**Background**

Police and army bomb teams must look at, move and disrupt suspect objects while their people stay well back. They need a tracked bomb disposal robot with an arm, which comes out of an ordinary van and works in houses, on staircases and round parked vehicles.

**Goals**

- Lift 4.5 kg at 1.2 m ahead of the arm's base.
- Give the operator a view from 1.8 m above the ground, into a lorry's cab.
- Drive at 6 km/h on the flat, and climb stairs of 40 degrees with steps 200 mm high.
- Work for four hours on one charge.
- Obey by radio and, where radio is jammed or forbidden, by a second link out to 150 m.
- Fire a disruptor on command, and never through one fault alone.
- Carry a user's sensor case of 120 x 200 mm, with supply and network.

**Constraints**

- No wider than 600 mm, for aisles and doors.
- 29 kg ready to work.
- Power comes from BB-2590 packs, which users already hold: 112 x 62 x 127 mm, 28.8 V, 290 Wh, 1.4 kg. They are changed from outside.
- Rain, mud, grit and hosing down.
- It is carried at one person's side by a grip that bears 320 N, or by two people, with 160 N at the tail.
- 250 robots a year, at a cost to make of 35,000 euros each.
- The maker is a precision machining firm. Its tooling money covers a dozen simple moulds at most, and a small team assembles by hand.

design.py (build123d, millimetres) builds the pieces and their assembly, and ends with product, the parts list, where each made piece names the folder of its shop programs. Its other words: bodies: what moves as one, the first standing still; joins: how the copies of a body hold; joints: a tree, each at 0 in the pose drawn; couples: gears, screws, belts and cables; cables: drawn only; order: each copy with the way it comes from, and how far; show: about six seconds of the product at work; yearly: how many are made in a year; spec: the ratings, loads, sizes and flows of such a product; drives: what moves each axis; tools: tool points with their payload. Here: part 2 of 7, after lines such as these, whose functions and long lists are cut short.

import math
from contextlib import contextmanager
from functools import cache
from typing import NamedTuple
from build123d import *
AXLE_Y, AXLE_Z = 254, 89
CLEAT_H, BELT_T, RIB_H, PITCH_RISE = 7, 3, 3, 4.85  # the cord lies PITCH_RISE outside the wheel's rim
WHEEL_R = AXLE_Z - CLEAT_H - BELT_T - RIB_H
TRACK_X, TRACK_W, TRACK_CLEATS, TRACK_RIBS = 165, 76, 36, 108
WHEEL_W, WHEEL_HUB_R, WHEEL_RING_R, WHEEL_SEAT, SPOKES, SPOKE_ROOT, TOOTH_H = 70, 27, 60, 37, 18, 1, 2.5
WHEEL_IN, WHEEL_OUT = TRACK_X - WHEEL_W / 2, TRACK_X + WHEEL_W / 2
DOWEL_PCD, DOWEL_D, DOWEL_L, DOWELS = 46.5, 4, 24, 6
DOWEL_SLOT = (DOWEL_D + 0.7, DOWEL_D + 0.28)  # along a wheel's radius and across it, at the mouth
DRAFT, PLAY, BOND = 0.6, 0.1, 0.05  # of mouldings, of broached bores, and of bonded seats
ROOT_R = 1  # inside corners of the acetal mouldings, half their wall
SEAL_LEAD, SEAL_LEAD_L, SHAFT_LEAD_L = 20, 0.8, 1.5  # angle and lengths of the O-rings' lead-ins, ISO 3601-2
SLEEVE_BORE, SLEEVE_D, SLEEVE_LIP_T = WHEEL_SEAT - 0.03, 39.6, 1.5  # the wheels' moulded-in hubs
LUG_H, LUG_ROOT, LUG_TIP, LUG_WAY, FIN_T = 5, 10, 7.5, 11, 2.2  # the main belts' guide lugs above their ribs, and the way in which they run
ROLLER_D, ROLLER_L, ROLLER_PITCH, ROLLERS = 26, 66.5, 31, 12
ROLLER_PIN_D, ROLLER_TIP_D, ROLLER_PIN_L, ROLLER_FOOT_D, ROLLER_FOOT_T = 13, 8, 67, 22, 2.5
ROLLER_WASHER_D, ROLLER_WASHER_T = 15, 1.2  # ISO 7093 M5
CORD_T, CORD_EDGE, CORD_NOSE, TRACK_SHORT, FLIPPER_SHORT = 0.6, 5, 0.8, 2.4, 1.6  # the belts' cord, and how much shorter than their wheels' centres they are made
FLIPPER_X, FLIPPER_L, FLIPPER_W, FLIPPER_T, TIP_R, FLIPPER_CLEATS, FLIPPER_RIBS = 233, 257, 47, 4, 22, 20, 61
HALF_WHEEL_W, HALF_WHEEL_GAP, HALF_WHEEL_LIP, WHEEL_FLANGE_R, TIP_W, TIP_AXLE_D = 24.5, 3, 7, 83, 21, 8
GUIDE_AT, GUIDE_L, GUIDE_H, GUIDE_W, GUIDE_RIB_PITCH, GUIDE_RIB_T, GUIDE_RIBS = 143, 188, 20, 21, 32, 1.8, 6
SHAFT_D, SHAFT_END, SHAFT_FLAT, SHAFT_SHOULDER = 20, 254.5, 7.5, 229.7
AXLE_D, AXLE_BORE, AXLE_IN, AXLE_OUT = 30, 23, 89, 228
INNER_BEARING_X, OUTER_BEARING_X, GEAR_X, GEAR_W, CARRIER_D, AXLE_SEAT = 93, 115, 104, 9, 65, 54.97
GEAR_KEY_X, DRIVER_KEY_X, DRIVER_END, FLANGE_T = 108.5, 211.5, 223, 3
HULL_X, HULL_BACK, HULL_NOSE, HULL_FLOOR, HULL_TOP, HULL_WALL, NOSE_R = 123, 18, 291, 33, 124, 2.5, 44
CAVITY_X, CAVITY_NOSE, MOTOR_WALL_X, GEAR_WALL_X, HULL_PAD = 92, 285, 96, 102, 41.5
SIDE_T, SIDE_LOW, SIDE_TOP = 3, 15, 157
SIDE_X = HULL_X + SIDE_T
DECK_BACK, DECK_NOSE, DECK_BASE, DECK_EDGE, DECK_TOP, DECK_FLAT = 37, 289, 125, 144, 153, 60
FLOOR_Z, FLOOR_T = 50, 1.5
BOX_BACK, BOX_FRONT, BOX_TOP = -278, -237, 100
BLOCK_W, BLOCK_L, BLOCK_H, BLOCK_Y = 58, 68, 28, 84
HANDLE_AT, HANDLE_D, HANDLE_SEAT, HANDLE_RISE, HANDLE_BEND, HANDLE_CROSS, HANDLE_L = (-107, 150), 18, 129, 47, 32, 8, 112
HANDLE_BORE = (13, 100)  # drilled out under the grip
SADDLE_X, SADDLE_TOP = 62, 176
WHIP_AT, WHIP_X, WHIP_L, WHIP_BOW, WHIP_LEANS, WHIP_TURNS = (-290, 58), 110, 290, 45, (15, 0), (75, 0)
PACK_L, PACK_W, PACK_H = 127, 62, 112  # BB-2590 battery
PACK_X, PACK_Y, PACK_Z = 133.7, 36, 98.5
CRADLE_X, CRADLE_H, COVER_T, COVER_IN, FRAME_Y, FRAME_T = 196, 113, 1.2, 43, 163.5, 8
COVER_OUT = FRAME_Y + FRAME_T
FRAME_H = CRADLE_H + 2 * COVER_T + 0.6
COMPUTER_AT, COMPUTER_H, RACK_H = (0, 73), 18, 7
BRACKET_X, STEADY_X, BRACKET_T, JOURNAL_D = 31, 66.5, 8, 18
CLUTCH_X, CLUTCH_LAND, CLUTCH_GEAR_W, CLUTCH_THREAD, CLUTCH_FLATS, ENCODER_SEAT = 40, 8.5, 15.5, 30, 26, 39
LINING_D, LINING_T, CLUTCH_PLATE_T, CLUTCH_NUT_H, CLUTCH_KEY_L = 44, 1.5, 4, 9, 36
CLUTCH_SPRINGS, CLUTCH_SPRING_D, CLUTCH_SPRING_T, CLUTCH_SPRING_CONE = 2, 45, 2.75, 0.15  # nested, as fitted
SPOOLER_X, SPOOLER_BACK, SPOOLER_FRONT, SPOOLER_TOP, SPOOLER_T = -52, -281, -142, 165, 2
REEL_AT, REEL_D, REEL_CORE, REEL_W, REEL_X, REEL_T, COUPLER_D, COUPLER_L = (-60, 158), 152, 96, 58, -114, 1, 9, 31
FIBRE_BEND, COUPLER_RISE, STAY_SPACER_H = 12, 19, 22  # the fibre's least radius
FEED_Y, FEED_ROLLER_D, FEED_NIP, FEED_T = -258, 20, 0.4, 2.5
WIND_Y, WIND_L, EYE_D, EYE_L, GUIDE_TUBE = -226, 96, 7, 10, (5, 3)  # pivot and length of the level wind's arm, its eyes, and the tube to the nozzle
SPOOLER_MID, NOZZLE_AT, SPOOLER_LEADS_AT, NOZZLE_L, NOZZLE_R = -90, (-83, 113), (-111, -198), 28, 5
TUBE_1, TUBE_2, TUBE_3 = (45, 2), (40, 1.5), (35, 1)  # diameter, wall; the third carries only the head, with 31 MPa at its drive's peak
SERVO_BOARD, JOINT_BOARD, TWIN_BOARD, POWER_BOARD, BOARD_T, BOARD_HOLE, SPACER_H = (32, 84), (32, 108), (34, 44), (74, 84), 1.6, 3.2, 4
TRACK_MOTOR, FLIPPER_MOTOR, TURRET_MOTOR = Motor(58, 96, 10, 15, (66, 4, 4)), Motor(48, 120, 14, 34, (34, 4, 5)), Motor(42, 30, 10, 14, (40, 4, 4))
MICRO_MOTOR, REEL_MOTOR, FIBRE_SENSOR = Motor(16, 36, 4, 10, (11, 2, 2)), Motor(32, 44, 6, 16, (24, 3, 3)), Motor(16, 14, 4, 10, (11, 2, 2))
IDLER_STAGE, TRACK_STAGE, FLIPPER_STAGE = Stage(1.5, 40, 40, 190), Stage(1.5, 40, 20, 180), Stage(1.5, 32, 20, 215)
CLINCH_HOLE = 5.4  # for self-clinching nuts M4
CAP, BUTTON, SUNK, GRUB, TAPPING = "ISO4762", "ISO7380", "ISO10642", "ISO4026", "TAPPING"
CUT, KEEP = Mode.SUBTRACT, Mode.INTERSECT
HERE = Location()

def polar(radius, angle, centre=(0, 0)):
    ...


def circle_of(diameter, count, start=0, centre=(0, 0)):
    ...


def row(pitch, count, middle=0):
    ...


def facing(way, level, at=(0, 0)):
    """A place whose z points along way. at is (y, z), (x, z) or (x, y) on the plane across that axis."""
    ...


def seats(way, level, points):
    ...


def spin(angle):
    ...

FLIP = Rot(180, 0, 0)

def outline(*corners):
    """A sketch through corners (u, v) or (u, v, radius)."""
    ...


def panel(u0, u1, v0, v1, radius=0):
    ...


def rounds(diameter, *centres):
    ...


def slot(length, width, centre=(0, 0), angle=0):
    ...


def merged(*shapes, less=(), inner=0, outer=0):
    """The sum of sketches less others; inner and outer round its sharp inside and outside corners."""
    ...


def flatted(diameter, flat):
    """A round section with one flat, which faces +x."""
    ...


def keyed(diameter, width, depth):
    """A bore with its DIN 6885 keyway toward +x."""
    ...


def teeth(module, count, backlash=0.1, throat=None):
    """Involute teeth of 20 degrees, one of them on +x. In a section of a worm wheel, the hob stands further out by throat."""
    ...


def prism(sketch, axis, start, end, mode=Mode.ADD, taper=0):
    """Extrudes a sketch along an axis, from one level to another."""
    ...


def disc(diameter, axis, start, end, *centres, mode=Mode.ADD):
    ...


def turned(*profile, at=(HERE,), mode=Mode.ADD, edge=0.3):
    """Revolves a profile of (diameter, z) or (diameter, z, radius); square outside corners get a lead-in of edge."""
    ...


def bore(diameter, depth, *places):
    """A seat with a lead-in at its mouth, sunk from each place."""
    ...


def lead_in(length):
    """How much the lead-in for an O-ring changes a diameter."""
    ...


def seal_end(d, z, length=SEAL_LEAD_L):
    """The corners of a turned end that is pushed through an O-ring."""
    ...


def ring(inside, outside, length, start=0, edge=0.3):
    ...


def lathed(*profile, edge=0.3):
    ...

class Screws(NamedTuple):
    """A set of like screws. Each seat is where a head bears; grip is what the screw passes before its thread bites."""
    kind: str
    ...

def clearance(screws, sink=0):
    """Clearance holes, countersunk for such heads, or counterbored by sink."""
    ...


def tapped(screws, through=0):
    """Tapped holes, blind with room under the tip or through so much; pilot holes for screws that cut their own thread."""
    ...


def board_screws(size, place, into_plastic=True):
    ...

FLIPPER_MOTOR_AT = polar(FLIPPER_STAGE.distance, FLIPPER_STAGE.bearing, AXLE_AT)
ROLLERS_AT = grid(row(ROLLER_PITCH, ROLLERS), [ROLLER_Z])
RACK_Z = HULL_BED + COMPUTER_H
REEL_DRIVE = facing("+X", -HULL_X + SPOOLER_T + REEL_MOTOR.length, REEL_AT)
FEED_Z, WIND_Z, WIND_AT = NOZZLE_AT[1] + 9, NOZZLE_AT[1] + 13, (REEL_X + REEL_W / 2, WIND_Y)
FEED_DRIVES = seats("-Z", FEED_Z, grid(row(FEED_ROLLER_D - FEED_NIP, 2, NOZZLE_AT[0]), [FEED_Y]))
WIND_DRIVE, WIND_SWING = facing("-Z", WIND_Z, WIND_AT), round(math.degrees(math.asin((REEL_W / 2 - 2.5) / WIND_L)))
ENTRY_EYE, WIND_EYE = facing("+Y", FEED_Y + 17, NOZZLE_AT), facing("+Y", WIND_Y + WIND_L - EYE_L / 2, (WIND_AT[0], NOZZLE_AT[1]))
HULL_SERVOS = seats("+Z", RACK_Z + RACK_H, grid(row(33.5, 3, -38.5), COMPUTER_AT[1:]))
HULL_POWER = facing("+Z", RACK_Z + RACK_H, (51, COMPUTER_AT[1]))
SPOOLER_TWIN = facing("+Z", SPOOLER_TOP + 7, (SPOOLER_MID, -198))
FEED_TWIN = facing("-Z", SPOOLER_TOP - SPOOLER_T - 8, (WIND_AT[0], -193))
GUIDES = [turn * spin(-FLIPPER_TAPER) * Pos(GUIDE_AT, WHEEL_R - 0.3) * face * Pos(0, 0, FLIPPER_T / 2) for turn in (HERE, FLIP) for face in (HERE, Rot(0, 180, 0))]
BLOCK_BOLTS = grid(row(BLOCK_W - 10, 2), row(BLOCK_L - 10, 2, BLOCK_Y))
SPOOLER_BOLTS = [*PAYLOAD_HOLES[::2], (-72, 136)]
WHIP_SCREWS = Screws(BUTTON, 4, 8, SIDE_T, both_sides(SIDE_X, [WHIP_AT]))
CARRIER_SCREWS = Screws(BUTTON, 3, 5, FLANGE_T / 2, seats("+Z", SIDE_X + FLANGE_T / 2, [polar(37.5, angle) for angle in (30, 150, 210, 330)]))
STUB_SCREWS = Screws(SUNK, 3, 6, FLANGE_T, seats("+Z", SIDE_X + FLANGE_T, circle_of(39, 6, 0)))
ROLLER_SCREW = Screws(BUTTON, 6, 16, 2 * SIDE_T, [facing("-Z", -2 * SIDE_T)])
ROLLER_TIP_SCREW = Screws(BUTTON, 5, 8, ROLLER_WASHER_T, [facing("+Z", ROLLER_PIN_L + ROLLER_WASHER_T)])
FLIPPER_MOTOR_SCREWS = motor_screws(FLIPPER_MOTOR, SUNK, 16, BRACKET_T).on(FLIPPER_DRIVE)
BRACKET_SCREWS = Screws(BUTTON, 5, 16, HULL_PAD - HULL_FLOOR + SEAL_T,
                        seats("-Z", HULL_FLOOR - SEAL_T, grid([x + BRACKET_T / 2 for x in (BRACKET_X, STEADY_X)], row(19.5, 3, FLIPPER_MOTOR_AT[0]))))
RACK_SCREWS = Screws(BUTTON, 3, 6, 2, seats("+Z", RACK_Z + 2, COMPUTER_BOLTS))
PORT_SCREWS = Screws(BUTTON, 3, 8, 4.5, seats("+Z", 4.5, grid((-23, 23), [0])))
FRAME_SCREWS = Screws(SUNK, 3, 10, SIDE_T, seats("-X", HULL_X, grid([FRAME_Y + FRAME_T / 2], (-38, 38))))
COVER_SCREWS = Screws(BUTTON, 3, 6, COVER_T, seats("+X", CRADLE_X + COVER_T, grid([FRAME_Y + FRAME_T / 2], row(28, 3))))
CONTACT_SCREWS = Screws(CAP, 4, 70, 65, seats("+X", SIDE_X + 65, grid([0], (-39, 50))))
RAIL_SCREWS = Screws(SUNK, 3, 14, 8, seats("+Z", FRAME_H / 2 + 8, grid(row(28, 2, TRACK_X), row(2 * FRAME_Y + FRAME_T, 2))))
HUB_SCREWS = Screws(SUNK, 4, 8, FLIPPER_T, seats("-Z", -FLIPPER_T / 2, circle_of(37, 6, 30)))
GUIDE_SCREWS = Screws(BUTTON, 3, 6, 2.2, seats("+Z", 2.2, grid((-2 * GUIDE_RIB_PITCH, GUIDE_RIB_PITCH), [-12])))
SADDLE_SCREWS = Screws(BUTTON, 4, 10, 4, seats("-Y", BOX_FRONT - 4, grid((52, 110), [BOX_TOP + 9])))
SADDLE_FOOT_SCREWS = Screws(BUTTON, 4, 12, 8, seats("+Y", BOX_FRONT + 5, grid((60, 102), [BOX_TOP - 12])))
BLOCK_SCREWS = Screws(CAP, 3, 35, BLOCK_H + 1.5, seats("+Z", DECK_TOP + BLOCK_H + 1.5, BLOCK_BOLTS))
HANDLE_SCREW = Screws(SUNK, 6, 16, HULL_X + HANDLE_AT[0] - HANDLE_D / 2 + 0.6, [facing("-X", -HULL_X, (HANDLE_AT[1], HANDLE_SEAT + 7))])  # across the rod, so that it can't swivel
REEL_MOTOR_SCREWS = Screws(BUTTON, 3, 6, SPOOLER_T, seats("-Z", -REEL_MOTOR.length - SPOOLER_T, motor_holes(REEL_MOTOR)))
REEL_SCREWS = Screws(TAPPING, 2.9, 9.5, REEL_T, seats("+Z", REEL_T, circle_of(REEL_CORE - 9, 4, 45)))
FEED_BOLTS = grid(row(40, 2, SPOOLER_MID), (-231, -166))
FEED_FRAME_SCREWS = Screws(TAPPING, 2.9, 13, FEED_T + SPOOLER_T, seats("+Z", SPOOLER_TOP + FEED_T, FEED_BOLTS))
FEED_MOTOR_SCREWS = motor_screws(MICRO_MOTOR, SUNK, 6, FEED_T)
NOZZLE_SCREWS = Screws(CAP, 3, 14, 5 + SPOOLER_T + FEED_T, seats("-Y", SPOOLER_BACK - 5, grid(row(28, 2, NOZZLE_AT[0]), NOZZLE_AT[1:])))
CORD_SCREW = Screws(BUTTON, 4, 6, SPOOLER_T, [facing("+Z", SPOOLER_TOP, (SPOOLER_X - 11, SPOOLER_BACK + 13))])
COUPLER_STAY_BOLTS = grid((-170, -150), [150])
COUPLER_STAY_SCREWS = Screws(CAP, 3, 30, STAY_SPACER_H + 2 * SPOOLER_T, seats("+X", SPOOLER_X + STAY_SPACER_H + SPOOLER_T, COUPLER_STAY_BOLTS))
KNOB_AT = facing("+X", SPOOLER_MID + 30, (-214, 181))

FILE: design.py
def handle_path():
    """Up from the deck, out over the track, and back."""
    (x, y), r = HANDLE_AT, HANDLE_BEND
    with BuildLine() as path:
        rise = Line((x, y, HANDLE_SEAT), (x, y, HANDLE_SEAT + HANDLE_RISE))
        out = TangentArc(rise @ 1, rise @ 1 + Vector(-r, 0, r), tangent=(0, 0, 1))
        cross = Line(out @ 1, out @ 1 + Vector(-HANDLE_CROSS, 0, 0))
        back = TangentArc(cross @ 1, cross @ 1 + Vector(-r, -r, 0), tangent=(-1, 0, 0))
        Line(back @ 1, back @ 1 + Vector(0, -HANDLE_L, 0))
    return path.wire()


def make_top_handle():
    with BuildPart() as handle:
        sweep(rounds(HANDLE_D, HANDLE_AT).moved(Pos(0, 0, HANDLE_SEAT)).faces(), handle_path())
        tapped(HANDLE_SCREW._replace(grip=0), through=30)
        d, depth = HANDLE_BORE
        turned((0, 0), (d, 0), (d, -depth), (0, -depth - 0.3 * d), at=[Pos(handle_path() @ 1) * facing("-Y", 0)], mode=CUT)
    return handle.part


def make_deck_block():
    """Houses a compass, away from the motors."""
    with BuildPart() as block:
        shape = panel(-BLOCK_W / 2, BLOCK_W / 2, BLOCK_Y - BLOCK_L / 2, BLOCK_Y + BLOCK_L / 2, 3)
        room = merged(panel(2 - BLOCK_W / 2, BLOCK_W / 2 - 2, BLOCK_Y + 2 - BLOCK_L / 2, BLOCK_Y + BLOCK_L / 2 - 2), less=[rounds(9, *BLOCK_BOLTS)])
        prism(merged(shape, less=[room]), "Z", DECK_TOP, DECK_TOP + BLOCK_H)
        prism(merged(rounds(32, (0, DECK_TOP)), less=[panel(-16, 16, 0, DECK_TOP + 2)]), "Y", BLOCK_Y - BLOCK_L / 2, BLOCK_Y - BLOCK_L / 2 + 0.7, CUT)
        clearance(BLOCK_SCREWS)
    return block.part


def make_deck_block_lid():
    with BuildPart() as lid:
        prism(panel(-BLOCK_W / 2, BLOCK_W / 2, BLOCK_Y - BLOCK_L / 2, BLOCK_Y + BLOCK_L / 2, 3), "Z", DECK_TOP + BLOCK_H, DECK_TOP + BLOCK_H + 1.5)
        clearance(BLOCK_SCREWS)
    return lid.part


def make_arm_saddle():
    """The first link lies in its notch when the arm is stowed."""
    shape = outline((SADDLE_X - 23, BOX_TOP, 2), (HULL_X - 2, BOX_TOP, 2), (HULL_X - 2, BOX_TOP + 12, 5), (SADDLE_X + 23, SADDLE_TOP), (SADDLE_X - 23, SADDLE_TOP))
    with BuildPart() as saddle:
        prism(merged(shape, less=[rounds(TUBE_1[0] + 5, (SADDLE_X, SADDLE_TOP + 15)), rounds(5, (98, 133))]), "Y", BOX_FRONT - 4, BOX_FRONT)
        clearance(SADDLE_SCREWS)
    return saddle.part


def make_saddle_foot():
    with BuildPart() as foot:
        prism(panel(44, 118, BOX_TOP - 20, BOX_TOP + 16, 5), "Y", BOX_FRONT, BOX_FRONT + 5)
        tapped(SADDLE_SCREWS, through=5)
        clearance(SADDLE_FOOT_SCREWS)
    return foot.part


def make_port_cap():
    with BuildPart() as cap:
        prism(slot(58, 18), "Z", 0, 6)
        fillet(cap.edges().group_by(Axis.Z)[-1], 2)
        prism(slot(38, 13), "Z", 0, 3, CUT)
        clearance(PORT_SCREWS, sink=2)
    return cap.part


def make_whip_mount():
    """Its screw clamps it at any lean; z = 0 lies on the side plate."""
    with BuildPart() as mount:
        turned((0, 0), (20, 0), (20, 22), (0, 22), edge=0.8)
        prism(panel(8, 11, -10, 10), "Z", 0, 22, CUT)
        disc(6, "X", -10, 8, (0, HULL_X - WHIP_X), mode=CUT)
        disc(3, "Z", HULL_X - WHIP_X, 22, mode=CUT)  # for the coaxial lead
        tapped(WHIP_SCREWS._replace(seats=[facing("-Z", -SIDE_T)]))
    return mount.part


def make_board_rack():
    boards = [board_screws(SERVO_BOARD, place) for place in HULL_SERVOS] + [board_screws(POWER_BOARD, HULL_POWER)]
    with BuildPart() as rack:
        y = COMPUTER_AT[1]
        prism(merged(panel(-88, 88, y - 43, y + 43, 6), less=[panel(-74, 74, y - 30, y + 30, 6)]), "Z", RACK_Z, RACK_Z + 2)
        for screws in boards:
            disc(7, "Z", RACK_Z, RACK_Z + RACK_H, *[tuple(seat.position)[:2] for seat in screws.seats])
            tapped(screws, through=RACK_H)
        corners = [HULL_POWER * Pos(k * (POWER_BOARD[0] / 2 - 2.5), k * (2 - POWER_BOARD[1] / 2)) for k in (-1, 1)]
        disc(4, "Z", RACK_Z, RACK_Z + RACK_H, *[tuple(corner.position)[:2] for corner in corners])
        clearance(RACK_SCREWS)
    return rack.part


# ---------------------------------------------------------------- Battery cradles, about the middle of the packs' height
def make_battery_cover():
    """The middle screw locates it. With that one out and the outer two slack, it slides 7.5 toward the block by its finger hole, clear of their heads and of the flipper's belt;
    covers, packs and block then pull out sideways on the block's two screws."""
    half, t = CRADLE_H / 2, COVER_T
    section = outline((SIDE_X + 4, half), (CRADLE_X, half, t), (CRADLE_X, -half, t), (SIDE_X + 4, -half),
                      (SIDE_X + 4, -half - t), (CRADLE_X + t, -half - t, 2 * t), (CRADLE_X + t, half + t, 2 * t), (SIDE_X + 4, half + t))
    with BuildPart() as cover:
        prism(section, "Y", COVER_IN, COVER_OUT)
        prism(panel(SIDE_X, CRADLE_X + 2 * t, FRAME_Y - 0.5, COVER_OUT), "Z", half - t - 2, half + t, CUT)
        prism(panel(SIDE_X, CRADLE_X + 2 * t, FRAME_Y - 0.5, COVER_OUT), "Z", -half - t, t + 2 - half, CUT)
        disc(31, "X", CRADLE_X, CRADLE_X + t, (COVER_OUT - 29.5, 0), mode=CUT)
        for y in row(54, 2, (COVER_IN + FRAME_Y) / 2):  # drains under and over the pack
            prism(panel(PACK_X + 10, CRADLE_X - 18, y - 21, y + 21, 6), "Z", -half - t, half + t, CUT)
        clearance(COVER_SCREWS._replace(seats=COVER_SCREWS.seats[1:2]))
        for seat in COVER_SCREWS.seats[::2]:
            prism(slot(FRAME_T + 3.4, 3.4, (COVER_OUT, seat.position.Z)), "X", CRADLE_X, CRADLE_X + t, CUT)
    return cover.part


def make_cradle_frame():
    half = FRAME_H / 2
    with BuildPart() as frame:
        prism(merged(panel(SIDE_X, CRADLE_X, -half, half, 2), less=[panel(SIDE_X + 7, CRADLE_X - 6, 7 - half, half - 7, 6)]), "Y", FRAME_Y, FRAME_Y + FRAME_T)
        tapped(FRAME_SCREWS, through=7)
        tapped(COVER_SCREWS, through=6)
        tapped(RAIL_SCREWS.on(HERE, FLIP), through=7)
    return frame.part


def make_contact_block():
    """Stands between two packs and carries their sockets; its ears hold the covers down."""
    half, face = CRADLE_H / 2, CRADLE_X + COVER_T
    with BuildPart() as block:
        prism(panel(0.5 - PACK_Y, PACK_Y - 0.5, -half, half, 2), "X", SIDE_X, face + 2)
        for z in (-half, half - 16):
            prism(panel(-COVER_IN - 3, COVER_IN + 3, z, z + 16, 2), "X", face, face + 2)
            prism(panel(-PACK_Y - 25, PACK_Y + 25, 0.75 * z, 0.75 * z + 12, 2), "X", SIDE_X, PACK_X - 0.2)
        prism(merged(panel(2.3 - PACK_Y, PACK_Y - 2.3, 1.8 - half, half - 1.8), less=[panel(-6, 6, 44, half), panel(-6, 6, -half, -33)]), "X", SIDE_X, face, CUT)
        disc(20.2, "Y", -PACK_Y, PACK_Y, (PACK_X + PACK_W / 2, 0), mode=CUT)
        for z in (-34, 34):
            prism(panel(SIDE_X + 10, face - 12, z - 15, z + 15, 5), "Y", -PACK_Y, PACK_Y, CUT)
        disc(10, "X", SIDE_X, face, *[tuple(seat.position)[1:] for seat in CONTACT_SCREWS.seats])
        clearance(CONTACT_SCREWS, sink=9)
    return block.part


def make_top_rail():
    """One of the two strips under a belt's upper run."""
    inner = TRACK_X + LUG_WAY / 2
    with BuildPart() as rail:
        strip = outline((inner + 4, -185, 2), (inner, -170), (inner, 170), (inner + 4, 185, 2), (inner + 14, 185, 3), (inner + 14, 160, 3), (inner + 8, 150), (inner + 8, -150),
                        (inner + 14, -160, 3), (inner + 14, -185, 3))
        prism(strip, "Z", FRAME_H / 2, FRAME_H / 2 + RAIL_SCREWS.grip)
        clearance(RAIL_SCREWS)
    return rail.part


# ---------------------------------------------------------------- Wheels and belts, axis along z
def lean(height):
    return height * math.tan(math.radians(DRAFT))


def spoke(thickness):
    with BuildSketch() as sketch:
        with BuildLine():
            arc = ThreePointArc(polar(WHEEL_HUB_R - 2, -2.5), polar(43, 4.5), polar(WHEEL_RING_R + 2, -15))
        SlotArc(arc, thickness)
    return sketch.sketch


def wheel_half(width):
    """Hub, spiral spokes, ribbed double rim and teeth, drafted from z = 0 down."""
    slope = lean(width)
    blade = spoke(2.2 - 2 * slope)
    windows = merged(rounds(2 * (WHEEL_RING_R + slope)), less=[rounds(2 * (WHEEL_HUB_R - slope)), *[blade.moved(spin(360 * k / SPOKES)) for k in range(SPOKES)]])
    window = merged(windows.faces().sort_by(Axis.X)[0], outer=SPOKE_ROOT)
    with BuildPart() as half:
        turned((2 * (WHEEL_R - 2.2), 0), (2 * WHEEL_R, 0), (2 * (WHEEL_R - slope), -width), (2 * (WHEEL_R - 2.2 + slope), -width))
        turned((0, 0), (2 * (WHEEL_RING_R + 2.2), 0), (2 * (WHEEL_RING_R + 2.2 - slope), -width), (0, -width))
        core = prism(window, "Z", -width, 0, Mode.PRIVATE, DRAFT)
        tooth = prism(panel(WHEEL_RING_R + 1, WHEEL_R + TOOTH_H, -1.2, 1.2), "Z", 0, -width, Mode.PRIVATE, DRAFT)
        with PolarLocations(0, SPOKES):
            add(tooth)
            add(core, mode=CUT)
    return half.part


def hub_cores(face, depth):
    """Radial slots for the dowels, which take up the scatter of the shrinkage, and pockets between them that keep the hub's walls thin"""
    with BuildSketch(mode=Mode.PRIVATE) as kidney:
        with BuildLine():
            arc = CenterArc((0, 0), DOWEL_PCD / 2, 15.5, 360 / DOWELS - 31)
        SlotArc(arc, 3.6)
    cores = [prism(shape, "Z", 0, depth, Mode.PRIVATE, DRAFT) for shape in (slot(*DOWEL_SLOT, (DOWEL_PCD / 2, 0)), kidney.sketch)]
    add([core.moved(face * FLIP * spin(360 * k / DOWELS)) for core in cores for k in range(DOWELS)], mode=CUT)


def make_wheel_sleeve():
    """Seats both bearings of a main wheel in metal. The nylon shrinks onto it by 1.2%, more than damp and heat give back, and locks in its waist"""
    half = WHEEL_W / 2
    end = [(35, half - 7), (SLEEVE_BORE, half - 7), (SLEEVE_BORE, half), (SLEEVE_D, half), (SLEEVE_D, half - 9), (SLEEVE_D - 2.2, half - 9)]
    return lathed(*end, *[(d, -z) for d, z in reversed(end)])


def make_flipper_sleeve():
    """Moulded into a half wheel. Its lip lies behind the bearings of the outer one, and between the driver and the axle's circlip in the inner one"""
    seat = HALF_WHEEL_LIP - HALF_WHEEL_W
    end = seat - SLEEVE_LIP_T
    return lathed((SLEEVE_BORE, 0), (SLEEVE_D, 0), *circlip_groove(SLEEVE_D, SLEEVE_D - 0.8, -9, -4), (SLEEVE_D, end), (AXLE_D + 0.6, end), (AXLE_D + 0.6, seat), (SLEEVE_BORE, seat))


def lug_way():
    """Half the groove round a main wheel, from its floor to the tip of its fin."""
    floor, tip = 2 * (WHEEL_R - LUG_H) - 1, 2 * (WHEEL_R + TOOTH_H) - 0.6
    return [(floor, 0), (floor, -(LUG_TIP + 1) / 2), (tip, -LUG_WAY / 2)]


def make_main_wheel():
    """The belt's lugs run 7 deep in the groove round its middle"""
    half, (_, (floor, low), (tip, high)) = WHEEL_W / 2, lug_way()
    with BuildPart() as wheel:
        add(wheel_half(half))
        turned((floor - 3.6, 0), (tip, 0), (tip, high - FIN_T + 0.6), (2 * WHEEL_R - 2, high - FIN_T + 0.3), (floor - 3.4, low - FIN_T + 0.6), edge=0)
        turned(*lug_way(), (tip + 4, high), (tip + 4, 0), mode=CUT)
        disc(SLEEVE_BORE + 0.2, "Z", -half, 0, mode=CUT)
        disc(SLEEVE_D, "Z", -half, 1 - half, mode=CUT)
        hub_cores(facing("-Z", -half), half - 0.6)
        mirror(about=Plane.XY)
        add(make_wheel_sleeve(), mode=CUT)
    return wheel.part

def make_flipper_wheel():
    """Half a flipper wheel; the outside of its flange lies on z = 0."""
    w, end = HALF_WHEEL_W, HALF_WHEEL_LIP - HALF_WHEEL_W - SLEEVE_LIP_T
    with BuildPart() as wheel:
        add(wheel_half(w))
        turned((2 * WHEEL_RING_R + 2, 0), (2 * WHEEL_FLANGE_R, 0), (2 * WHEEL_FLANGE_R - 0.4, -2.4), (2 * WHEEL_RING_R + 2, -2.4))
        turned((0, 0), (SLEEVE_D, 0), (SLEEVE_D, -1), (SLEEVE_BORE + 1, -1), (SLEEVE_BORE + 1, end + 1), (SLEEVE_D, end + 1), (SLEEVE_D, end), (47, end), (47.4, -w), (0, -w), mode=CUT)
        add(make_flipper_sleeve(), mode=CUT)
        hub_cores(HERE, -end - 2)
    return wheel.part


def loop(near, far, span):
    """The outline round two wheels, one on the origin and one span along +x."""
    taper = math.degrees(math.asin((near - far) / span))
    with BuildSketch() as sketch:
        with BuildLine():
            big = ThreePointArc(polar(near, 90 - taper), (-near, 0), polar(near, taper - 90))
            small = ThreePointArc(polar(far, taper - 90, (span, 0)), (span + far, 0), polar(far, 90 - taper, (span, 0)))
            Line(big @ 1, small @ 0)
            Line(small @ 1, big @ 0)
        make_face()
    return sketch.sketch


def stations(near, far, span, count, shift=0):
    """Even places along the cord of a belt, from the back of the first wheel; x points outward from the wheels' rim."""
    near, far = near + PITCH_RISE, far + PITCH_RISE
    taper = math.asin((near - far) / span)
    wrap, run = near * (math.pi / 2 + taper), span * math.cos(taper)
    half, places = wrap + run + far * (math.pi / 2 - taper), []
    for k in range(count):
        s = (k + shift) * 2 * half / count
        side, s = (1, s) if s <= half else (-1, 2 * half - s)
        if s < wrap + run:
            places.append(spin(side * (180 - math.degrees(min(s, wrap) / near))) * Pos(near - PITCH_RISE, -side * max(s - wrap, 0)))
        else:
            places.append(Pos(span, 0) * spin(side * math.degrees((half - s) / far)) * Pos(far - PITCH_RISE, 0))
    return places


def belt_cord(far, span, width):
    inside, outside, half = PITCH_RISE - CORD_T / 2, PITCH_RISE + CORD_T / 2, width / 2 - CORD_EDGE
    with BuildPart() as winding:
        prism(merged(loop(WHEEL_R + outside, far + outside, span), less=[loop(WHEEL_R + inside, far + inside, span)]), "Z", -half, half)
    return winding.part


def belt(far, span, width, cleats, ribs, lugs=False):
    back, half, gap = RIB_H + BELT_T, width / 2, (LUG_WAY + 2 * FIN_T + 1) * lugs
    with BuildPart() as cleat:
        prism(outline((back - 1, -3.2), (back + CLEAT_H, -1.6), (back + CLEAT_H, 1.6), (back - 1, 3.2)), "Z", -half, half)
        prism(outline((back - 1, 0.5 - half), (back + CLEAT_H, 9 - half), (back + CLEAT_H, half - 9), (back - 1, half - 0.5)), "Y", -4, 4, KEEP)
    with BuildPart() as rib:
        for k in (-1, 1):
            prism(outline((0, -1.2), (RIB_H + 0.5, -2.2), (RIB_H + 0.5, 2.2), (0, 1.2)), "Z", k * gap / 2, k * half)
    with BuildPart() as lug:
        prism(outline((-LUG_H, -1.7), (RIB_H + 0.5, -2.7), (RIB_H + 0.5, 2.7), (-LUG_H, 1.7)), "Z", -LUG_ROOT, LUG_ROOT)
        prism(outline((-LUG_H, -LUG_TIP / 2), (RIB_H + 0.5, -LUG_ROOT / 2), (RIB_H + 0.5, LUG_ROOT / 2), (-LUG_H, LUG_TIP / 2)), "Y", -4, 4, KEEP)
    with BuildPart() as band:
        prism(merged(loop(WHEEL_R + back, far + back, span), less=[loop(WHEEL_R + RIB_H, far + RIB_H, span)]), "Z", -half, half)
        with Locations(*stations(WHEEL_R, far, span, cleats)):
            add(cleat.part)
        with Locations(*stations(WHEEL_R, far, span, ribs, 0.5)):
            add([rib.part, lug.part] if lugs else rib.part)
        add(belt_cord(far, span, width), mode=CUT)
        with Locations(*[place * Pos((RIB_H + PITCH_RISE - CORD_T / 2) / 2, 0) for place in stations(WHEEL_R, far, span, ribs)]):
            Box(PITCH_RISE - RIB_H, CORD_NOSE, width, mode=CUT)  # left by the mould's noses, on which the cord is wound
    return band.part


# Both belts are pressed round their cord and made short: ribs, spokes and cord give as they are run onto the wheels, and leave about 200 N in each run.
# The main belt's lugs are guided all round: in the wheels' grooves, between the middle flanges of each road roller, and between the two top rails.
MAIN_LOOP, FLIPPER_LOOP = (WHEEL_R, 2 * AXLE_Y - TRACK_SHORT, TRACK_W), (TIP_R, FLIPPER_L - FLIPPER_SHORT, FLIPPER_W)


def make_main_belt():
    return belt(*MAIN_LOOP, TRACK_CLEATS, TRACK_RIBS, lugs=True)


def make_flipper_belt():
    return belt(*FLIPPER_LOOP, FLIPPER_CLEATS, FLIPPER_RIBS)


def make_main_cord():
    return belt_cord(*MAIN_LOOP)


def make_flipper_cord():
    return belt_cord(*FLIPPER_LOOP)


ROLLER_START = ROLLER_FOOT_T + 0.4
ROLLER_SEAT = ROLLER_PIN_L - ROLLER_START - 0.4
ROLLER_BORE = [(ROLLER_PIN_D + 2, 0), (ROLLER_PIN_D + 0.5, 1), (ROLLER_PIN_D + 0.35, 7), (ROLLER_TIP_D + 0.5, ROLLER_SEAT - 7), (ROLLER_TIP_D + 0.35, ROLLER_SEAT)]
ROLLER_RECESS = [(ROLLER_WASHER_D + 0.8, ROLLER_SEAT), (ROLLER_WASHER_D + 1, ROLLER_L)]


def make_road_roller():
    """Its end flanges roll on the belt's ribs, and the middle two guide its lugs. A skid turn presses it on its washer with 0.1 to 0.4 MPa"""
    d, end = ROLLER_D, ROLLER_L
    inner, outer = row(LUG_WAY, 2, TRACK_X - SIDE_X - ROLLER_START)
    guides = [(13.5, outer + FIN_T - 0.3, ROOT_R), (d, outer + 1.5), (d, outer), (14, outer - 0.6, ROOT_R),
              (14.5, inner + 0.6, ROOT_R), (d, inner), (d, inner - 1.5), (15, inner - FIN_T + 0.3, ROOT_R)]
    thrust = [(ROLLER_WASHER_D + 5, end - 3.2), (ROLLER_WASHER_D + 2, end - 5), (ROLLER_TIP_D + 4.5, end - 5.3, ROOT_R)]
    return lathed(*ROLLER_BORE, *ROLLER_RECESS, (d, end - 0.3), (d, end - 3), *thrust, (ROLLER_TIP_D + 4.5, ROLLER_SEAT - 7), *guides, (ROLLER_PIN_D + 4.5, 3.4, ROOT_R), (d, 3), (d, 0.3), edge=0)


def make_roller_pin():
    """A tapered stub on a wide foot; a knock of 1.7 kN on a stair's edge bends it with 290 MPa at most"""
    d, tip, foot, end = ROLLER_PIN_D, ROLLER_TIP_D, ROLLER_FOOT_T, ROLLER_PIN_L
    with BuildPart() as pin:
        turned((0, 0), (ROLLER_FOOT_D, 0), (ROLLER_FOOT_D, foot), (d, foot, 1), (d, 10), (tip, end - 10), (tip, end), (0, end))
        tapped(ROLLER_SCREW)
        tapped(ROLLER_TIP_SCREW)
        turned((0, 0), (5, 0), (5, 35), (0, 36.5), mode=CUT)
    return pin.part


def make_roller_strip():
    """Doubles the side plate behind the rollers' feet"""
    half = ROLLER_PITCH * ROLLERS / 2
    with BuildPart() as strip:
        prism(panel(-half, half, SIDE_LOW, HULL_FLOOR - 0.3, 6), "X", HULL_X - SIDE_T, HULL_X)
        clearance(ROLLER_SCREW.on(*seats("+X", SIDE_X, ROLLERS_AT)))
    return strip.part


def make_tip_roller():
    rim, hub, seat = 2 * TIP_R, 3.2 - TIP_W, TIP_AXLE_D - 0.1
    with BuildPart() as roller:
        turned((seat, 0), (rim, 0), (rim - 0.7, -TIP_W), (rim - 4.4, -TIP_W), (rim - 5.1, -2), (13.2, -2), (12.6, hub), (seat + 1, hub), (seat, hub + 0.5), edge=0)
        rib = prism(panel(5.5, TIP_R - 1.2, -0.9, 0.9), "Z", -1, hub, Mode.PRIVATE, DRAFT)
        with PolarLocations(0, 6, 30):
            add(rib)
        disc(10.4, "Z", -2, 0, *circle_of(27, 6), mode=CUT)
    return roller.part


def make_tip_axle():
    d, face = TIP_AXLE_D, TIP_W + HALF_WHEEL_GAP
    return lathed((0, -face - 2.3), (d, -face - 2.3), *circlip_groove(d, 6, -face - 0.8, 0.8), *circlip_groove(d, 6, face, 0.8), (d, face + 2.3), (0, face + 2.3))


def make_flipper_plate():
    with BuildSketch() as window:  # between the half wheels, behind the hub, where nothing bears
        with BuildLine():
            arc = CenterArc((0, 0), 48, 95, 170)
        SlotArc(arc, 36)
    with BuildPart() as plate:
        holes = [rounds(26), rounds(12, (FLIPPER_L, 0)), rounds(14, (112, 0)), rounds(4.5, (145, 0), (212, 0)), window.sketch]
        prism(merged(loop(WHEEL_R - 3, TIP_R - 3, FLIPPER_L), less=holes), "Z", -FLIPPER_T / 2, FLIPPER_T / 2)
        clearance(HUB_SCREWS)
        tapped(GUIDE_SCREWS.on(*GUIDES), through=FLIPPER_T)
    return plate.part


def make_flipper_guide():
    """A ribbed angle under the belt: a wedge, cored out between its ribs. It lies on the plate with z = 0."""
    half, wall, slope = GUIDE_L / 2, GUIDE_SCREWS.grip, lean(GUIDE_W)
    with BuildPart() as core:
        prism(panel(*row(GUIDE_RIB_PITCH - GUIDE_RIB_T + 2 * slope, 2), -2 * GUIDE_H, slope - wall), "Z", -wall - GUIDE_W, -wall, taper=DRAFT)
        fillet(core.edges(), ROOT_R)
    with BuildPart() as guide:
        prism(outline((-half, 0), (-half, -3.5), (12 - half, -GUIDE_H), (half - 12, -GUIDE_H), (half, -3.5), (half, 0)), "Z", 0, GUIDE_W, taper=DRAFT)
        prism(outline((0, 0), (0, GUIDE_W), (-1.5, GUIDE_W), (-GUIDE_H, wall - 0.3), (-GUIDE_H, 0)), "X", -half, half, KEEP)
        with GridLocations(GUIDE_RIB_PITCH, 1, GUIDE_RIBS + 1, 1):
            add(core.part, rotation=(0, 180, 0), mode=CUT)
        clearance(GUIDE_SCREWS)
    return guide.part


def make_flipper_hub():
    t, start, end = FLIPPER_T / 2, SHAFT_SHOULDER - FLIPPER_X, SHAFT_END - FLIPPER_X + SHAFT_SCREWS.grip
    with BuildPart() as hub:
        turned((0, start), (25.8, start), (25.8, t), (45, t), (45, t + 4), (28, t + 4), (28, HALF_WHEEL_GAP + HALF_WHEEL_LIP), (25, HALF_WHEEL_GAP + HALF_WHEEL_LIP), (25, end), (0, end))
        prism(flatted(SHAFT_D + PLAY, SHAFT_FLAT + PLAY / 2), "Z", start, end, CUT)
        tapped(HUB_SCREWS, through=4)
    return hub.part


def make_flipper_washer():
    """Cupped, so that its screw stays within the wheel."""
    return lathed((6.6, -2), (14.6, -2), (14.6, 0), (28, 0), (28, 2), (11.2, 2), (11.2, 0), (6.6, 0))


# ---------------------------------------------------------------- Chassis drives, along z as they lie along x
def keyseat(diameter, width, depth, length, middle):
    prism(slot(length, width, (0, middle), 90), "X", diameter / 2 - depth, diameter, CUT)


def circlip_groove(diameter, floor, start, width):
    return (diameter, start), (floor, start), (floor, start + width), (diameter, start + width)


def make_front_axle():
    shoulder = OUTER_BEARING_X + 9
    with BuildPart() as axle:
        turned((AXLE_BORE, AXLE_IN), (AXLE_D, AXLE_IN), *circlip_groove(AXLE_D, 28.6, INNER_BEARING_X - 1.6, 1.6), (AXLE_D, shoulder), (35, shoulder), (35, WHEEL_IN),
               (SLEEVE_BORE - PLAY, WHEEL_IN), (SLEEVE_BORE - PLAY, WHEEL_IN + 7), (AXLE_D - 0.04, WHEEL_IN + 7), *circlip_groove(AXLE_D - 0.04, 28.6, DRIVER_END + SLEEVE_LIP_T, 1.6),
               (AXLE_D - 0.04, AXLE_OUT), (AXLE_BORE, AXLE_OUT), (AXLE_BORE, AXLE_OUT - 17.5), (21, AXLE_OUT - 17.5), (21, AXLE_IN + 16), (AXLE_BORE, AXLE_IN + 16))
        keyseat(AXLE_D, 6, 2, 12, GEAR_KEY_X)
        keyseat(AXLE_D, 6, 2, 22, DRIVER_KEY_X)
    return axle.part


def make_bearing_carrier():
    """Its pilot stands in the hull, in a seat that is bored in line with the inner bearing's; the screws only keep it in."""
    start, end = OUTER_BEARING_X, SIDE_X + FLANGE_T
    with BuildPart() as carrier:
        turned((AXLE_SEAT, start), (CARRIER_D - 0.02, start), (CARRIER_D - 0.02, SIDE_X), (87, SIDE_X), (87, end), (45, end), (45, SIDE_X - 1), (42, SIDE_X - 1),
               (42, start + 9), (AXLE_SEAT, start + 9))
        clearance(CARRIER_SCREWS, sink=FLANGE_T / 2)
    return carrier.part


def make_wheel_driver():
    """Keyed to the axle; its dowels turn the main wheel on one side and the flipper wheel on the other."""
    face, land = FLIPPER_X - HALF_WHEEL_GAP - HALF_WHEEL_W, SLEEVE_BORE - PLAY
    with BuildPart() as driver:
        turned((AXLE_D, WHEEL_OUT - 7), (land, WHEEL_OUT - 7), (land, WHEEL_OUT), (54, WHEEL_OUT), (54, face), (land, face), (land, DRIVER_END), (AXLE_D, DRIVER_END))
        prism(keyed(AXLE_D, 6, 2.2), "Z", WHEEL_OUT - 7, DRIVER_END, CUT)
        disc(DOWEL_D, "Z", WHEEL_OUT, face, *circle_of(DOWEL_PCD, DOWELS), mode=CUT)
    return driver.part


def make_rear_axle():
    with BuildPart() as axle:
        turned((19, HULL_X + 0.2), (25, HULL_X + 0.2), (25, SIDE_X), (49, SIDE_X), (49, SIDE_X + FLANGE_T), (28, SIDE_X + FLANGE_T), (28, WHEEL_IN), (25, WHEEL_IN),
               *circlip_groove(25, 23.9, WHEEL_OUT, 1.3), (25, WHEEL_OUT + 3), (19, WHEEL_OUT + 3))
        clearance(STUB_SCREWS)
    return axle.part


def make_axle_gear():
    with BuildPart() as gear:
        prism(teeth(IDLER_STAGE.module, IDLER_STAGE.wheel), "Z", GEAR_X, GEAR_X + GEAR_W)
        disc(37, "Z", GEAR_WALL_X, OUTER_BEARING_X)
        prism(keyed(AXLE_D + 0.06, 6, 2.2), "Z", GEAR_WALL_X, OUTER_BEARING_X, CUT)
        disc(6, "Z", GEAR_X, GEAR_X + GEAR_W, *circle_of(44, 14, 180 / 14), mode=CUT)
    return gear.part


def make_idler_gear():
    with BuildPart() as gear:
        prism(teeth(IDLER_STAGE.module, IDLER_STAGE.pinion), "Z", GEAR_X, GEAR_X + GEAR_W)
        disc(19, "Z", GEAR_X, HULL_X - 0.5)
        bore(14, HULL_X - GEAR_X, facing("-Z", GEAR_X))
        disc(14, "Z", GEAR_X, GEAR_X + GEAR_W, *circle_of(36, 6), mode=CUT)
    return gear.part


def make_idler_pin():
    return lathed((0, CAVITY_X), (10.03, CAVITY_X), (10.03, GEAR_WALL_X), (15, GEAR_WALL_X), (15, GEAR_X - 0.1), (9.96, GEAR_X - 0.1), (9.96, HULL_X - 0.2), (0, HULL_X - 0.2))


def pinion(stage, motor, start, end):
    """Driven by the flat of its gearmotor's shaft, and kept on it by retaining compound."""
    with BuildPart() as gear:
        prism(teeth(stage.module, stage.pinion), "Z", start, end)
        prism(flatted(motor.shaft + PLAY, motor.flat + PLAY / 2), "Z", start, end, CUT)
    return gear.part


def make_track_pinion():
    return pinion(TRACK_STAGE, TRACK_MOTOR, 3.5, GEAR_W + 4.5)


def make_flipper_pinion():
    """Its journal runs in the steady, which takes the teeth's force off the gearmotor's bearings."""
    start, journal = CLUTCH_X + CLUTCH_LAND + 0.5 - BRACKET_X, STEADY_X - 0.5 - BRACKET_X
    with BuildPart() as gear:
        prism(teeth(FLIPPER_STAGE.module, FLIPPER_STAGE.pinion), "Z", start, journal)
        disc(JOURNAL_D - 0.06, "Z", journal, journal + BRACKET_T + 0.5)
        prism(flatted(FLIPPER_MOTOR.shaft + PLAY, FLIPPER_MOTOR.flat + PLAY / 2), "Z", start, journal + BRACKET_T + 0.5, CUT)
    return gear.part


def make_flipper_bracket():
    (y, z), r = FLIPPER_MOTOR_AT, FLIPPER_MOTOR.d / 2
    with BuildPart() as bracket:
        prism(merged(rounds(2 * r, (y, z)), panel(y - r, y + r, HULL_PAD, z), less=[rounds(16, (y, z))]), "X", BRACKET_X, BRACKET_X + BRACKET_T)
        clearance(FLIPPER_MOTOR_SCREWS)
        tapped(BRACKET_SCREWS)
    return bracket.part


def make_pinion_steady():
    (y, z), r = FLIPPER_MOTOR_AT, FLIPPER_MOTOR.d / 2
    with BuildPart() as steady:
        prism(outline((y - r, HULL_PAD), (y + r, HULL_PAD), (y + r, HULL_PAD + 11), (y, z + r, 13), (y - r, HULL_PAD + 11)), "X", STEADY_X, STEADY_X + BRACKET_T)
        bore(JOURNAL_D + 2, BRACKET_T, facing("+X", STEADY_X + BRACKET_T, (y, z)))
        tapped(BRACKET_SCREWS)
    return steady.part


SHAFT_SCREWS = Screws(BUTTON, 6, 12, 2.5, [facing("+Z", SHAFT_END + 2.5), facing("-Z", -SHAFT_END - 2.5)])


def make_flipper_shaft():
    """Its ends and the shoulders of its flats are led in, since they pass the O-rings in the axles."""
    nose, beyond_flat = SHAFT_D - lead_in(SHAFT_LEAD_L), panel(SHAFT_FLAT, SHAFT_D, -SHAFT_D, SHAFT_D)
    end = [*seal_end(SHAFT_D, SHAFT_END, SHAFT_LEAD_L), (0, SHAFT_END)]
    with BuildPart() as flat:
        start = SHAFT_SHOULDER - 2 * SHAFT_LEAD_L
        prism(beyond_flat, "Z", start, SHAFT_END)
        turned((0, start), (nose + lead_in(2 * SHAFT_LEAD_L), start), (nose, SHAFT_SHOULDER), (0, SHAFT_SHOULDER), mode=CUT)
    with BuildPart() as shaft:
        turned(*[(d, -z) for d, z in reversed(end)], *end)
        add([flat.part, flat.part.moved(FLIP)], mode=CUT)
        prism(slot(2 * CLUTCH_KEY_L + 2, 6, (0, CLUTCH_X), 90), "Y", SHAFT_D / 2 - 2.5, SHAFT_D, CUT)  # the key drops in beside the clutch and slides under it
        tapped(SHAFT_SCREWS)
    return shaft.part


# The slip clutch runs in its gear's grease: two nested disc springs, set to 20.5 kN by the nut, squeeze the gear between two bronze linings at 26 MPa.
# It slips at 85 N m (77 to 100 for a friction of 0.10 to 0.13), under the gearmotor's 104. The pressure plate rides on two flats of the hub, so that no slip reaches springs or nut.
CLUTCH_GEAR_Z = CLUTCH_LAND + LINING_T
CLUTCH_PLATE_Z = CLUTCH_GEAR_Z + CLUTCH_GEAR_W + LINING_T
CLUTCH_NUT_Z = CLUTCH_PLATE_Z + CLUTCH_PLATE_T + CLUTCH_SPRINGS * CLUTCH_SPRING_T + CLUTCH_SPRING_CONE
CLUTCH_END = CLUTCH_NUT_Z + CLUTCH_NUT_H + 0.35
CLUTCH_SCREW = Screws(GRUB, 4, 10, 0, [facing("+X", SHAFT_D / 2 + 11.5, (0, 5.5))])  # bears on the key


def clutch_section(play):
    return merged(rounds(CLUTCH_THREAD + play), less=[panel(-20, 20, k * (CLUTCH_FLATS + play) / 2, k * 20) for k in (-1, 1)])


def make_clutch_hub():
    seat, d = SHAFT_D + 0.06, CLUTCH_THREAD
    with BuildPart() as hub:
        turned((seat, 0), (ENCODER_SEAT, 0), (ENCODER_SEAT, 3), (LINING_D, 3), (LINING_D, CLUTCH_LAND), (d, CLUTCH_LAND), (d, CLUTCH_END), (seat, CLUTCH_END))
        for k in (-1, 1):
            prism(panel(-d, d, k * CLUTCH_FLATS / 2, k * d), "Z", CLUTCH_PLATE_Z - 1.5, CLUTCH_END, CUT)
        prism(keyed(seat, 6, 1.6), "Z", 0, CLUTCH_END, CUT)
        tapped(CLUTCH_SCREW._replace(grip=-1), through=12)
    return hub.part


def make_clutch_gear():
    with BuildPart() as gear:
        prism(teeth(FLIPPER_STAGE.module, FLIPPER_STAGE.wheel), "Z", CLUTCH_GEAR_Z, CLUTCH_GEAR_Z + CLUTCH_GEAR_W)
        bore(CLUTCH_THREAD + 2, CLUTCH_GEAR_W, facing("-Z", CLUTCH_GEAR_Z))
    return gear.part


def make_clutch_lining():
    return ring(CLUTCH_THREAD + 0.4, LINING_D, LINING_T, edge=0)


def make_clutch_plate():
    with BuildPart() as plate:
        prism(merged(rounds(CLUTCH_SPRING_D + 5), less=[clutch_section(0.3)]), "Z", 0, CLUTCH_PLATE_T)
    return plate.part


# ---------------------------------------------------------------- Fibre spooler
def make_spooler_frame():
    """One bent sheet: the top, a skirt, the back, and the cheek that carries the reel."""
    t, top, left, back = SPOOLER_T, SPOOLER_TOP, -HULL_X, SPOOLER_BACK + 2 * SPOOLER_T + 1
    low = top - 2 * t
    roof = outline((left, low - 1), (left, top, 2 * t), (SPOOLER_X, top, 2 * t), (SPOOLER_X, low - 1), (SPOOLER_X - t, low - 1), (SPOOLER_X - t, top - t, t), (left + t, top - t, t), (left + t, low - 1))
    tail = outline((back, top), (SPOOLER_BACK, top, 2 * t), (SPOOLER_BACK, BOX_TOP + 1), (SPOOLER_BACK + t, BOX_TOP + 1), (SPOOLER_BACK + t, top - t, t), (back, top - t))
    cheek = outline((back, low), (back, 128, 3), (REEL_AT[0] + 20, 128, 15), (REEL_AT[0] + 20, REEL_AT[1] + 20, 18), (REEL_AT[0] - 20, REEL_AT[1] + 20, 18), (REEL_AT[0] - 20, 152, 5),
                    (SPOOLER_FRONT, 152, 3), (SPOOLER_FRONT, low))
    skirt = outline((back, low), (back, BOX_TOP + 1, 2), (BOX_FRONT + 2, BOX_TOP + 1, 1), (BOX_FRONT + 2, FLOOR_Z + 22, 3), (SPOOLER_FRONT, FLOOR_Z + 22, 3), (SPOOLER_FRONT, low))
    with BuildPart() as frame:
        prism(roof, "Y", back, SPOOLER_FRONT)
        prism(tail, "X", left + 2 * t + 1, SPOOLER_X - 2 * t - 1)
        prism(cheek, "X", left, left + t)
        prism(skirt, "X", SPOOLER_X - t, SPOOLER_X)
        disc(8, "Y", SPOOLER_BACK, SPOOLER_BACK + t, NOZZLE_AT, mode=CUT)
        disc(8, "Z", top - t, top, SPOOLER_LEADS_AT, mode=CUT)
        disc(CLINCH_HOLE, "X", left, left + t, *SPOOLER_BOLTS, mode=CUT)
        for screws in (FEED_FRAME_SCREWS, NOZZLE_SCREWS, COUPLER_STAY_SCREWS, CORD_SCREW):
            clearance(screws)
        clearance(REEL_MOTOR_SCREWS.on(REEL_DRIVE))
    return frame.part


def make_reel_drum():
    """Its hollow nose carries the rotary coupler, whose pigtail bends out through a slot in the nose's side"""
    nose = REEL_W + COUPLER_RISE
    with BuildPart() as drum:
        turned((REEL_CORE - 3, 0), (REEL_CORE, 0), (REEL_CORE, REEL_W), (14, REEL_W), (10.5, nose), (7.1, nose), (7.1, nose - 4), (5, nose - 4), (5, REEL_W), (0, REEL_W), (0, REEL_W - 18),
               (16, REEL_W - 18), (16, REEL_W - 2.5), (REEL_CORE - 3, REEL_W - 2.5), edge=0)
        prism(panel(0, 8, -1.5, 1.5), "Z", REEL_W + 1, nose - 4, CUT)
        boss = prism(merged(rounds(8, (REEL_CORE / 2 - 4.5, 0)), panel(REEL_CORE / 2 - 4.5, REEL_CORE / 2 - 1, -4, 4)), "Z", 0, REEL_W, Mode.PRIVATE)
        with PolarLocations(0, 4, 45):
            add(boss)
        prism(flatted(REEL_MOTOR.shaft + PLAY, REEL_MOTOR.flat + PLAY / 2), "Z", 0, REEL_W + 1, CUT)
        tapped(REEL_SCREWS.on(FLIP, Pos(0, 0, REEL_W)))
    return drum.part


def make_reel_flange():
    """The fibre's inner end slants out through its slot."""
    with BuildPart() as flange:
        prism(merged(rounds(REEL_D), less=[rounds(36), slot(24, 5, (-REEL_CORE / 2 - 3, 0), 90)]), "Z", 0, REEL_T)
        clearance(REEL_SCREWS)
    return flange.part


def make_coupler_stay():
    """Reaches along the reel to its axis, and keeps the outer half of the rotary coupler from turning."""
    (back, low), (y, z), x = COUPLER_STAY_BOLTS[0], REEL_AT, SPOOLER_X + STAY_SPACER_H
    with BuildPart() as stay:
        prism(outline((back - 7, low - 9, 4), (y + 10, z - 10, 8), (y + 10, z + 10, 8), (back - 7, low + 9, 4)), "X", x, x + SPOOLER_T)
        disc(COUPLER_D + 0.2, "X", x, x + SPOOLER_T, REEL_AT, mode=CUT)
        clearance(COUPLER_STAY_SCREWS)
    return stay.part


def make_feed_frame():
    """Carries the reel's board, and stands guard behind the reel; its screws hold the feed head under the roof."""
    z, left, right = SPOOLER_TOP, SPOOLER_MID - 30, SPOOLER_MID + 30
    cheek = outline((-240, z), (-143, z), (-136, 194), (-118, 220), (-122, 232), (-134, 232), (-176, 205), (-176, 194), (-240, 194))
    with BuildPart() as frame:
        prism(panel(left, right, -240, -143), "Z", z, z + FEED_T)
        for x in (left, right - FEED_T):
            prism(cheek, "X", x, x + FEED_T)
        for bar in (panel(-240, -237, z, 194), panel(-171.5, -167, 200, 207), panel(-158, -143, 209, 209 + FEED_T), panel(-132, -123, 228, 232)):
            prism(bar, "X", left, right)
        disc(8, "Z", z, z + FEED_T, SPOOLER_LEADS_AT, mode=CUT)
        screws = board_screws(TWIN_BOARD, SPOOLER_TWIN)
        disc(7, "Z", z, z + 7, *[tuple(seat.position)[:2] for seat in screws.seats])
        tapped(screws)
        turned((0, 0), (4.5, 0), (4.5, -FEED_T), (0, -FEED_T), at=[KNOB_AT], mode=CUT)
        clearance(FEED_FRAME_SCREWS)
    return frame.part


def make_feed_head():
    """Hangs under the roof, in line with the nozzle. It carries the level wind, the entry eye, the tension roller, the measuring idler and their board"""
    (x, z), t, back, roof = NOZZLE_AT, FEED_T, SPOOLER_BACK + SPOOLER_T, SPOOLER_TOP - SPOOLER_T
    left, right, riser, front = x - 23, x + 23, WIND_Y - 10, WIND_Y + 11
    floor = outline((back, z - 6), (back + t, z - 6), (back + t, FEED_Z - t), (riser, FEED_Z - t), (riser, WIND_Z - t), (front, WIND_Z - t), (front, WIND_Z), (riser - t, WIND_Z),
                    (riser - t, FEED_Z), (back, FEED_Z))
    cheek = outline((FEED_Y, FEED_Z - t), (front, WIND_Z - t), (front, roof), (riser, roof))
    screws = board_screws(TWIN_BOARD, FEED_TWIN)
    (bolt_left, bolt_back), *_, (_, bolt_front) = FEED_BOLTS
    deck = merged(panel(left, right, riser, bolt_front + 5), *[panel(bolt_left - 4, x, y - 5, y + 5) for y in (bolt_back, bolt_front)],
                  less=[panel(WIND_AT[0] - 9, WIND_AT[0] + 9, riser, bolt_front - 4)])
    with BuildPart() as head:
        prism(floor, "X", left, right)
        for u in (left, right - t):
            prism(cheek, "X", u, u + t)
        prism(deck, "Z", roof - 2, roof)
        disc(8, "Z", roof - 10, roof, *FEED_BOLTS)
        disc(7, "Z", FEED_TWIN.position.Z, roof, *[tuple(seat.position)[:2] for seat in screws.seats])
        eye = ENTRY_EYE.position.Y
        prism(merged(rounds(EYE_D + 4, NOZZLE_AT), panel(x - 4, x + 4, z, FEED_Z - 1), less=[rounds(EYE_D + 0.2, NOZZLE_AT)]), "Y", eye - 3, eye + EYE_L / 2 - 1)
        disc(GUIDE_TUBE[0] + 0.4, "Y", back, back + t, NOZZLE_AT, mode=CUT)
        turned((0, 0), (5, 0), (5, t), (0, t), at=[*FEED_DRIVES, WIND_DRIVE], mode=CUT)
        clearance(FEED_MOTOR_SCREWS.on(*FEED_DRIVES, WIND_DRIVE))
        clearance(NOZZLE_SCREWS)
        tapped(FEED_FRAME_SCREWS, through=10)
        tapped(screws, through=8)
    return head.part

def make_level_wind_arm():
    """Swings its eye across the reel by one fibre's width a turn, so that the fibre meets the pack square"""
    (x, y), z, low, tip = WIND_AT, NOZZLE_AT[1], WIND_Z - MICRO_MOTOR.shaft_l, WIND_Y + WIND_L - 1
    with BuildPart() as arm:
        prism(merged(rounds(11, WIND_AT), outline((x - 4, y), (x + 4, y), (x + 2.5, tip), (x - 2.5, tip))), "Z", low, low + 4)
        disc(11, "Z", low, WIND_Z - FEED_T - 0.5, WIND_AT)
        disc(EYE_D + 4, "Y", tip - 7, tip, (x, z))
        disc(EYE_D + 0.2, "Y", tip - EYE_L, tip, (x, z), mode=CUT)
        prism(flatted(MICRO_MOTOR.shaft + PLAY, MICRO_MOTOR.flat + PLAY / 2).moved(Pos(x, y)), "Z", low, WIND_Z, CUT)
    return arm.part


def make_feed_cover():
    z = SPOOLER_TOP + 2.5
    with BuildPart() as cover:
        prism(panel(SPOOLER_MID - 27.2, SPOOLER_MID + 27.5, -225, -172, 3), "Z", z, 196)
        prism(panel(SPOOLER_MID - 25.5, SPOOLER_MID + 20, -223.5, -173.5, 2), "Z", z, 194.5, CUT)
        turned((0, -2.5), (3.3, -2.5), (3.3, -10), (0, -10), at=[KNOB_AT], mode=CUT)
    return cover.part


def make_fibre_nozzle():
    """Takes the guide tube, and flares at the fibre's least radius."""
    (x, z), d, end = NOZZLE_AT, GUIDE_TUBE[0] + 0.2, SPOOLER_BACK - NOZZLE_L
    flare = merged(panel(0, d / 2 + FIBRE_BEND, -8, 0), less=[rounds(2 * FIBRE_BEND, (d / 2 + FIBRE_BEND, -8))])
    with BuildPart() as nozzle:
        prism(panel(x - 18, x + 18, z - 11, z + 11, 3), "Y", SPOOLER_BACK - 5, SPOOLER_BACK)
        prism(merged(panel(x - 10.5, x + 10.5, z - 11, z + 11), panel(x - 18, x + 18, z - 11, z - 4.5, 3), inner=3.2), "Y", end, SPOOLER_BACK)
        prism(outline((SPOOLER_BACK, z - 11), (SPOOLER_BACK, z + 11), (end, z + 11, NOZZLE_R), (end, z - 11)), "X", x - 18, x + 18, KEEP)
        bore(d, NOZZLE_L, facing("+Y", SPOOLER_BACK, NOZZLE_AT))
        add(revolve(flare.moved(Location(Plane.XZ)).faces(), Axis.Z, mode=Mode.PRIVATE).moved(facing("-Y", end, NOZZLE_AT)), mode=CUT)
        clearance(NOZZLE_SCREWS)
    return nozzle.part
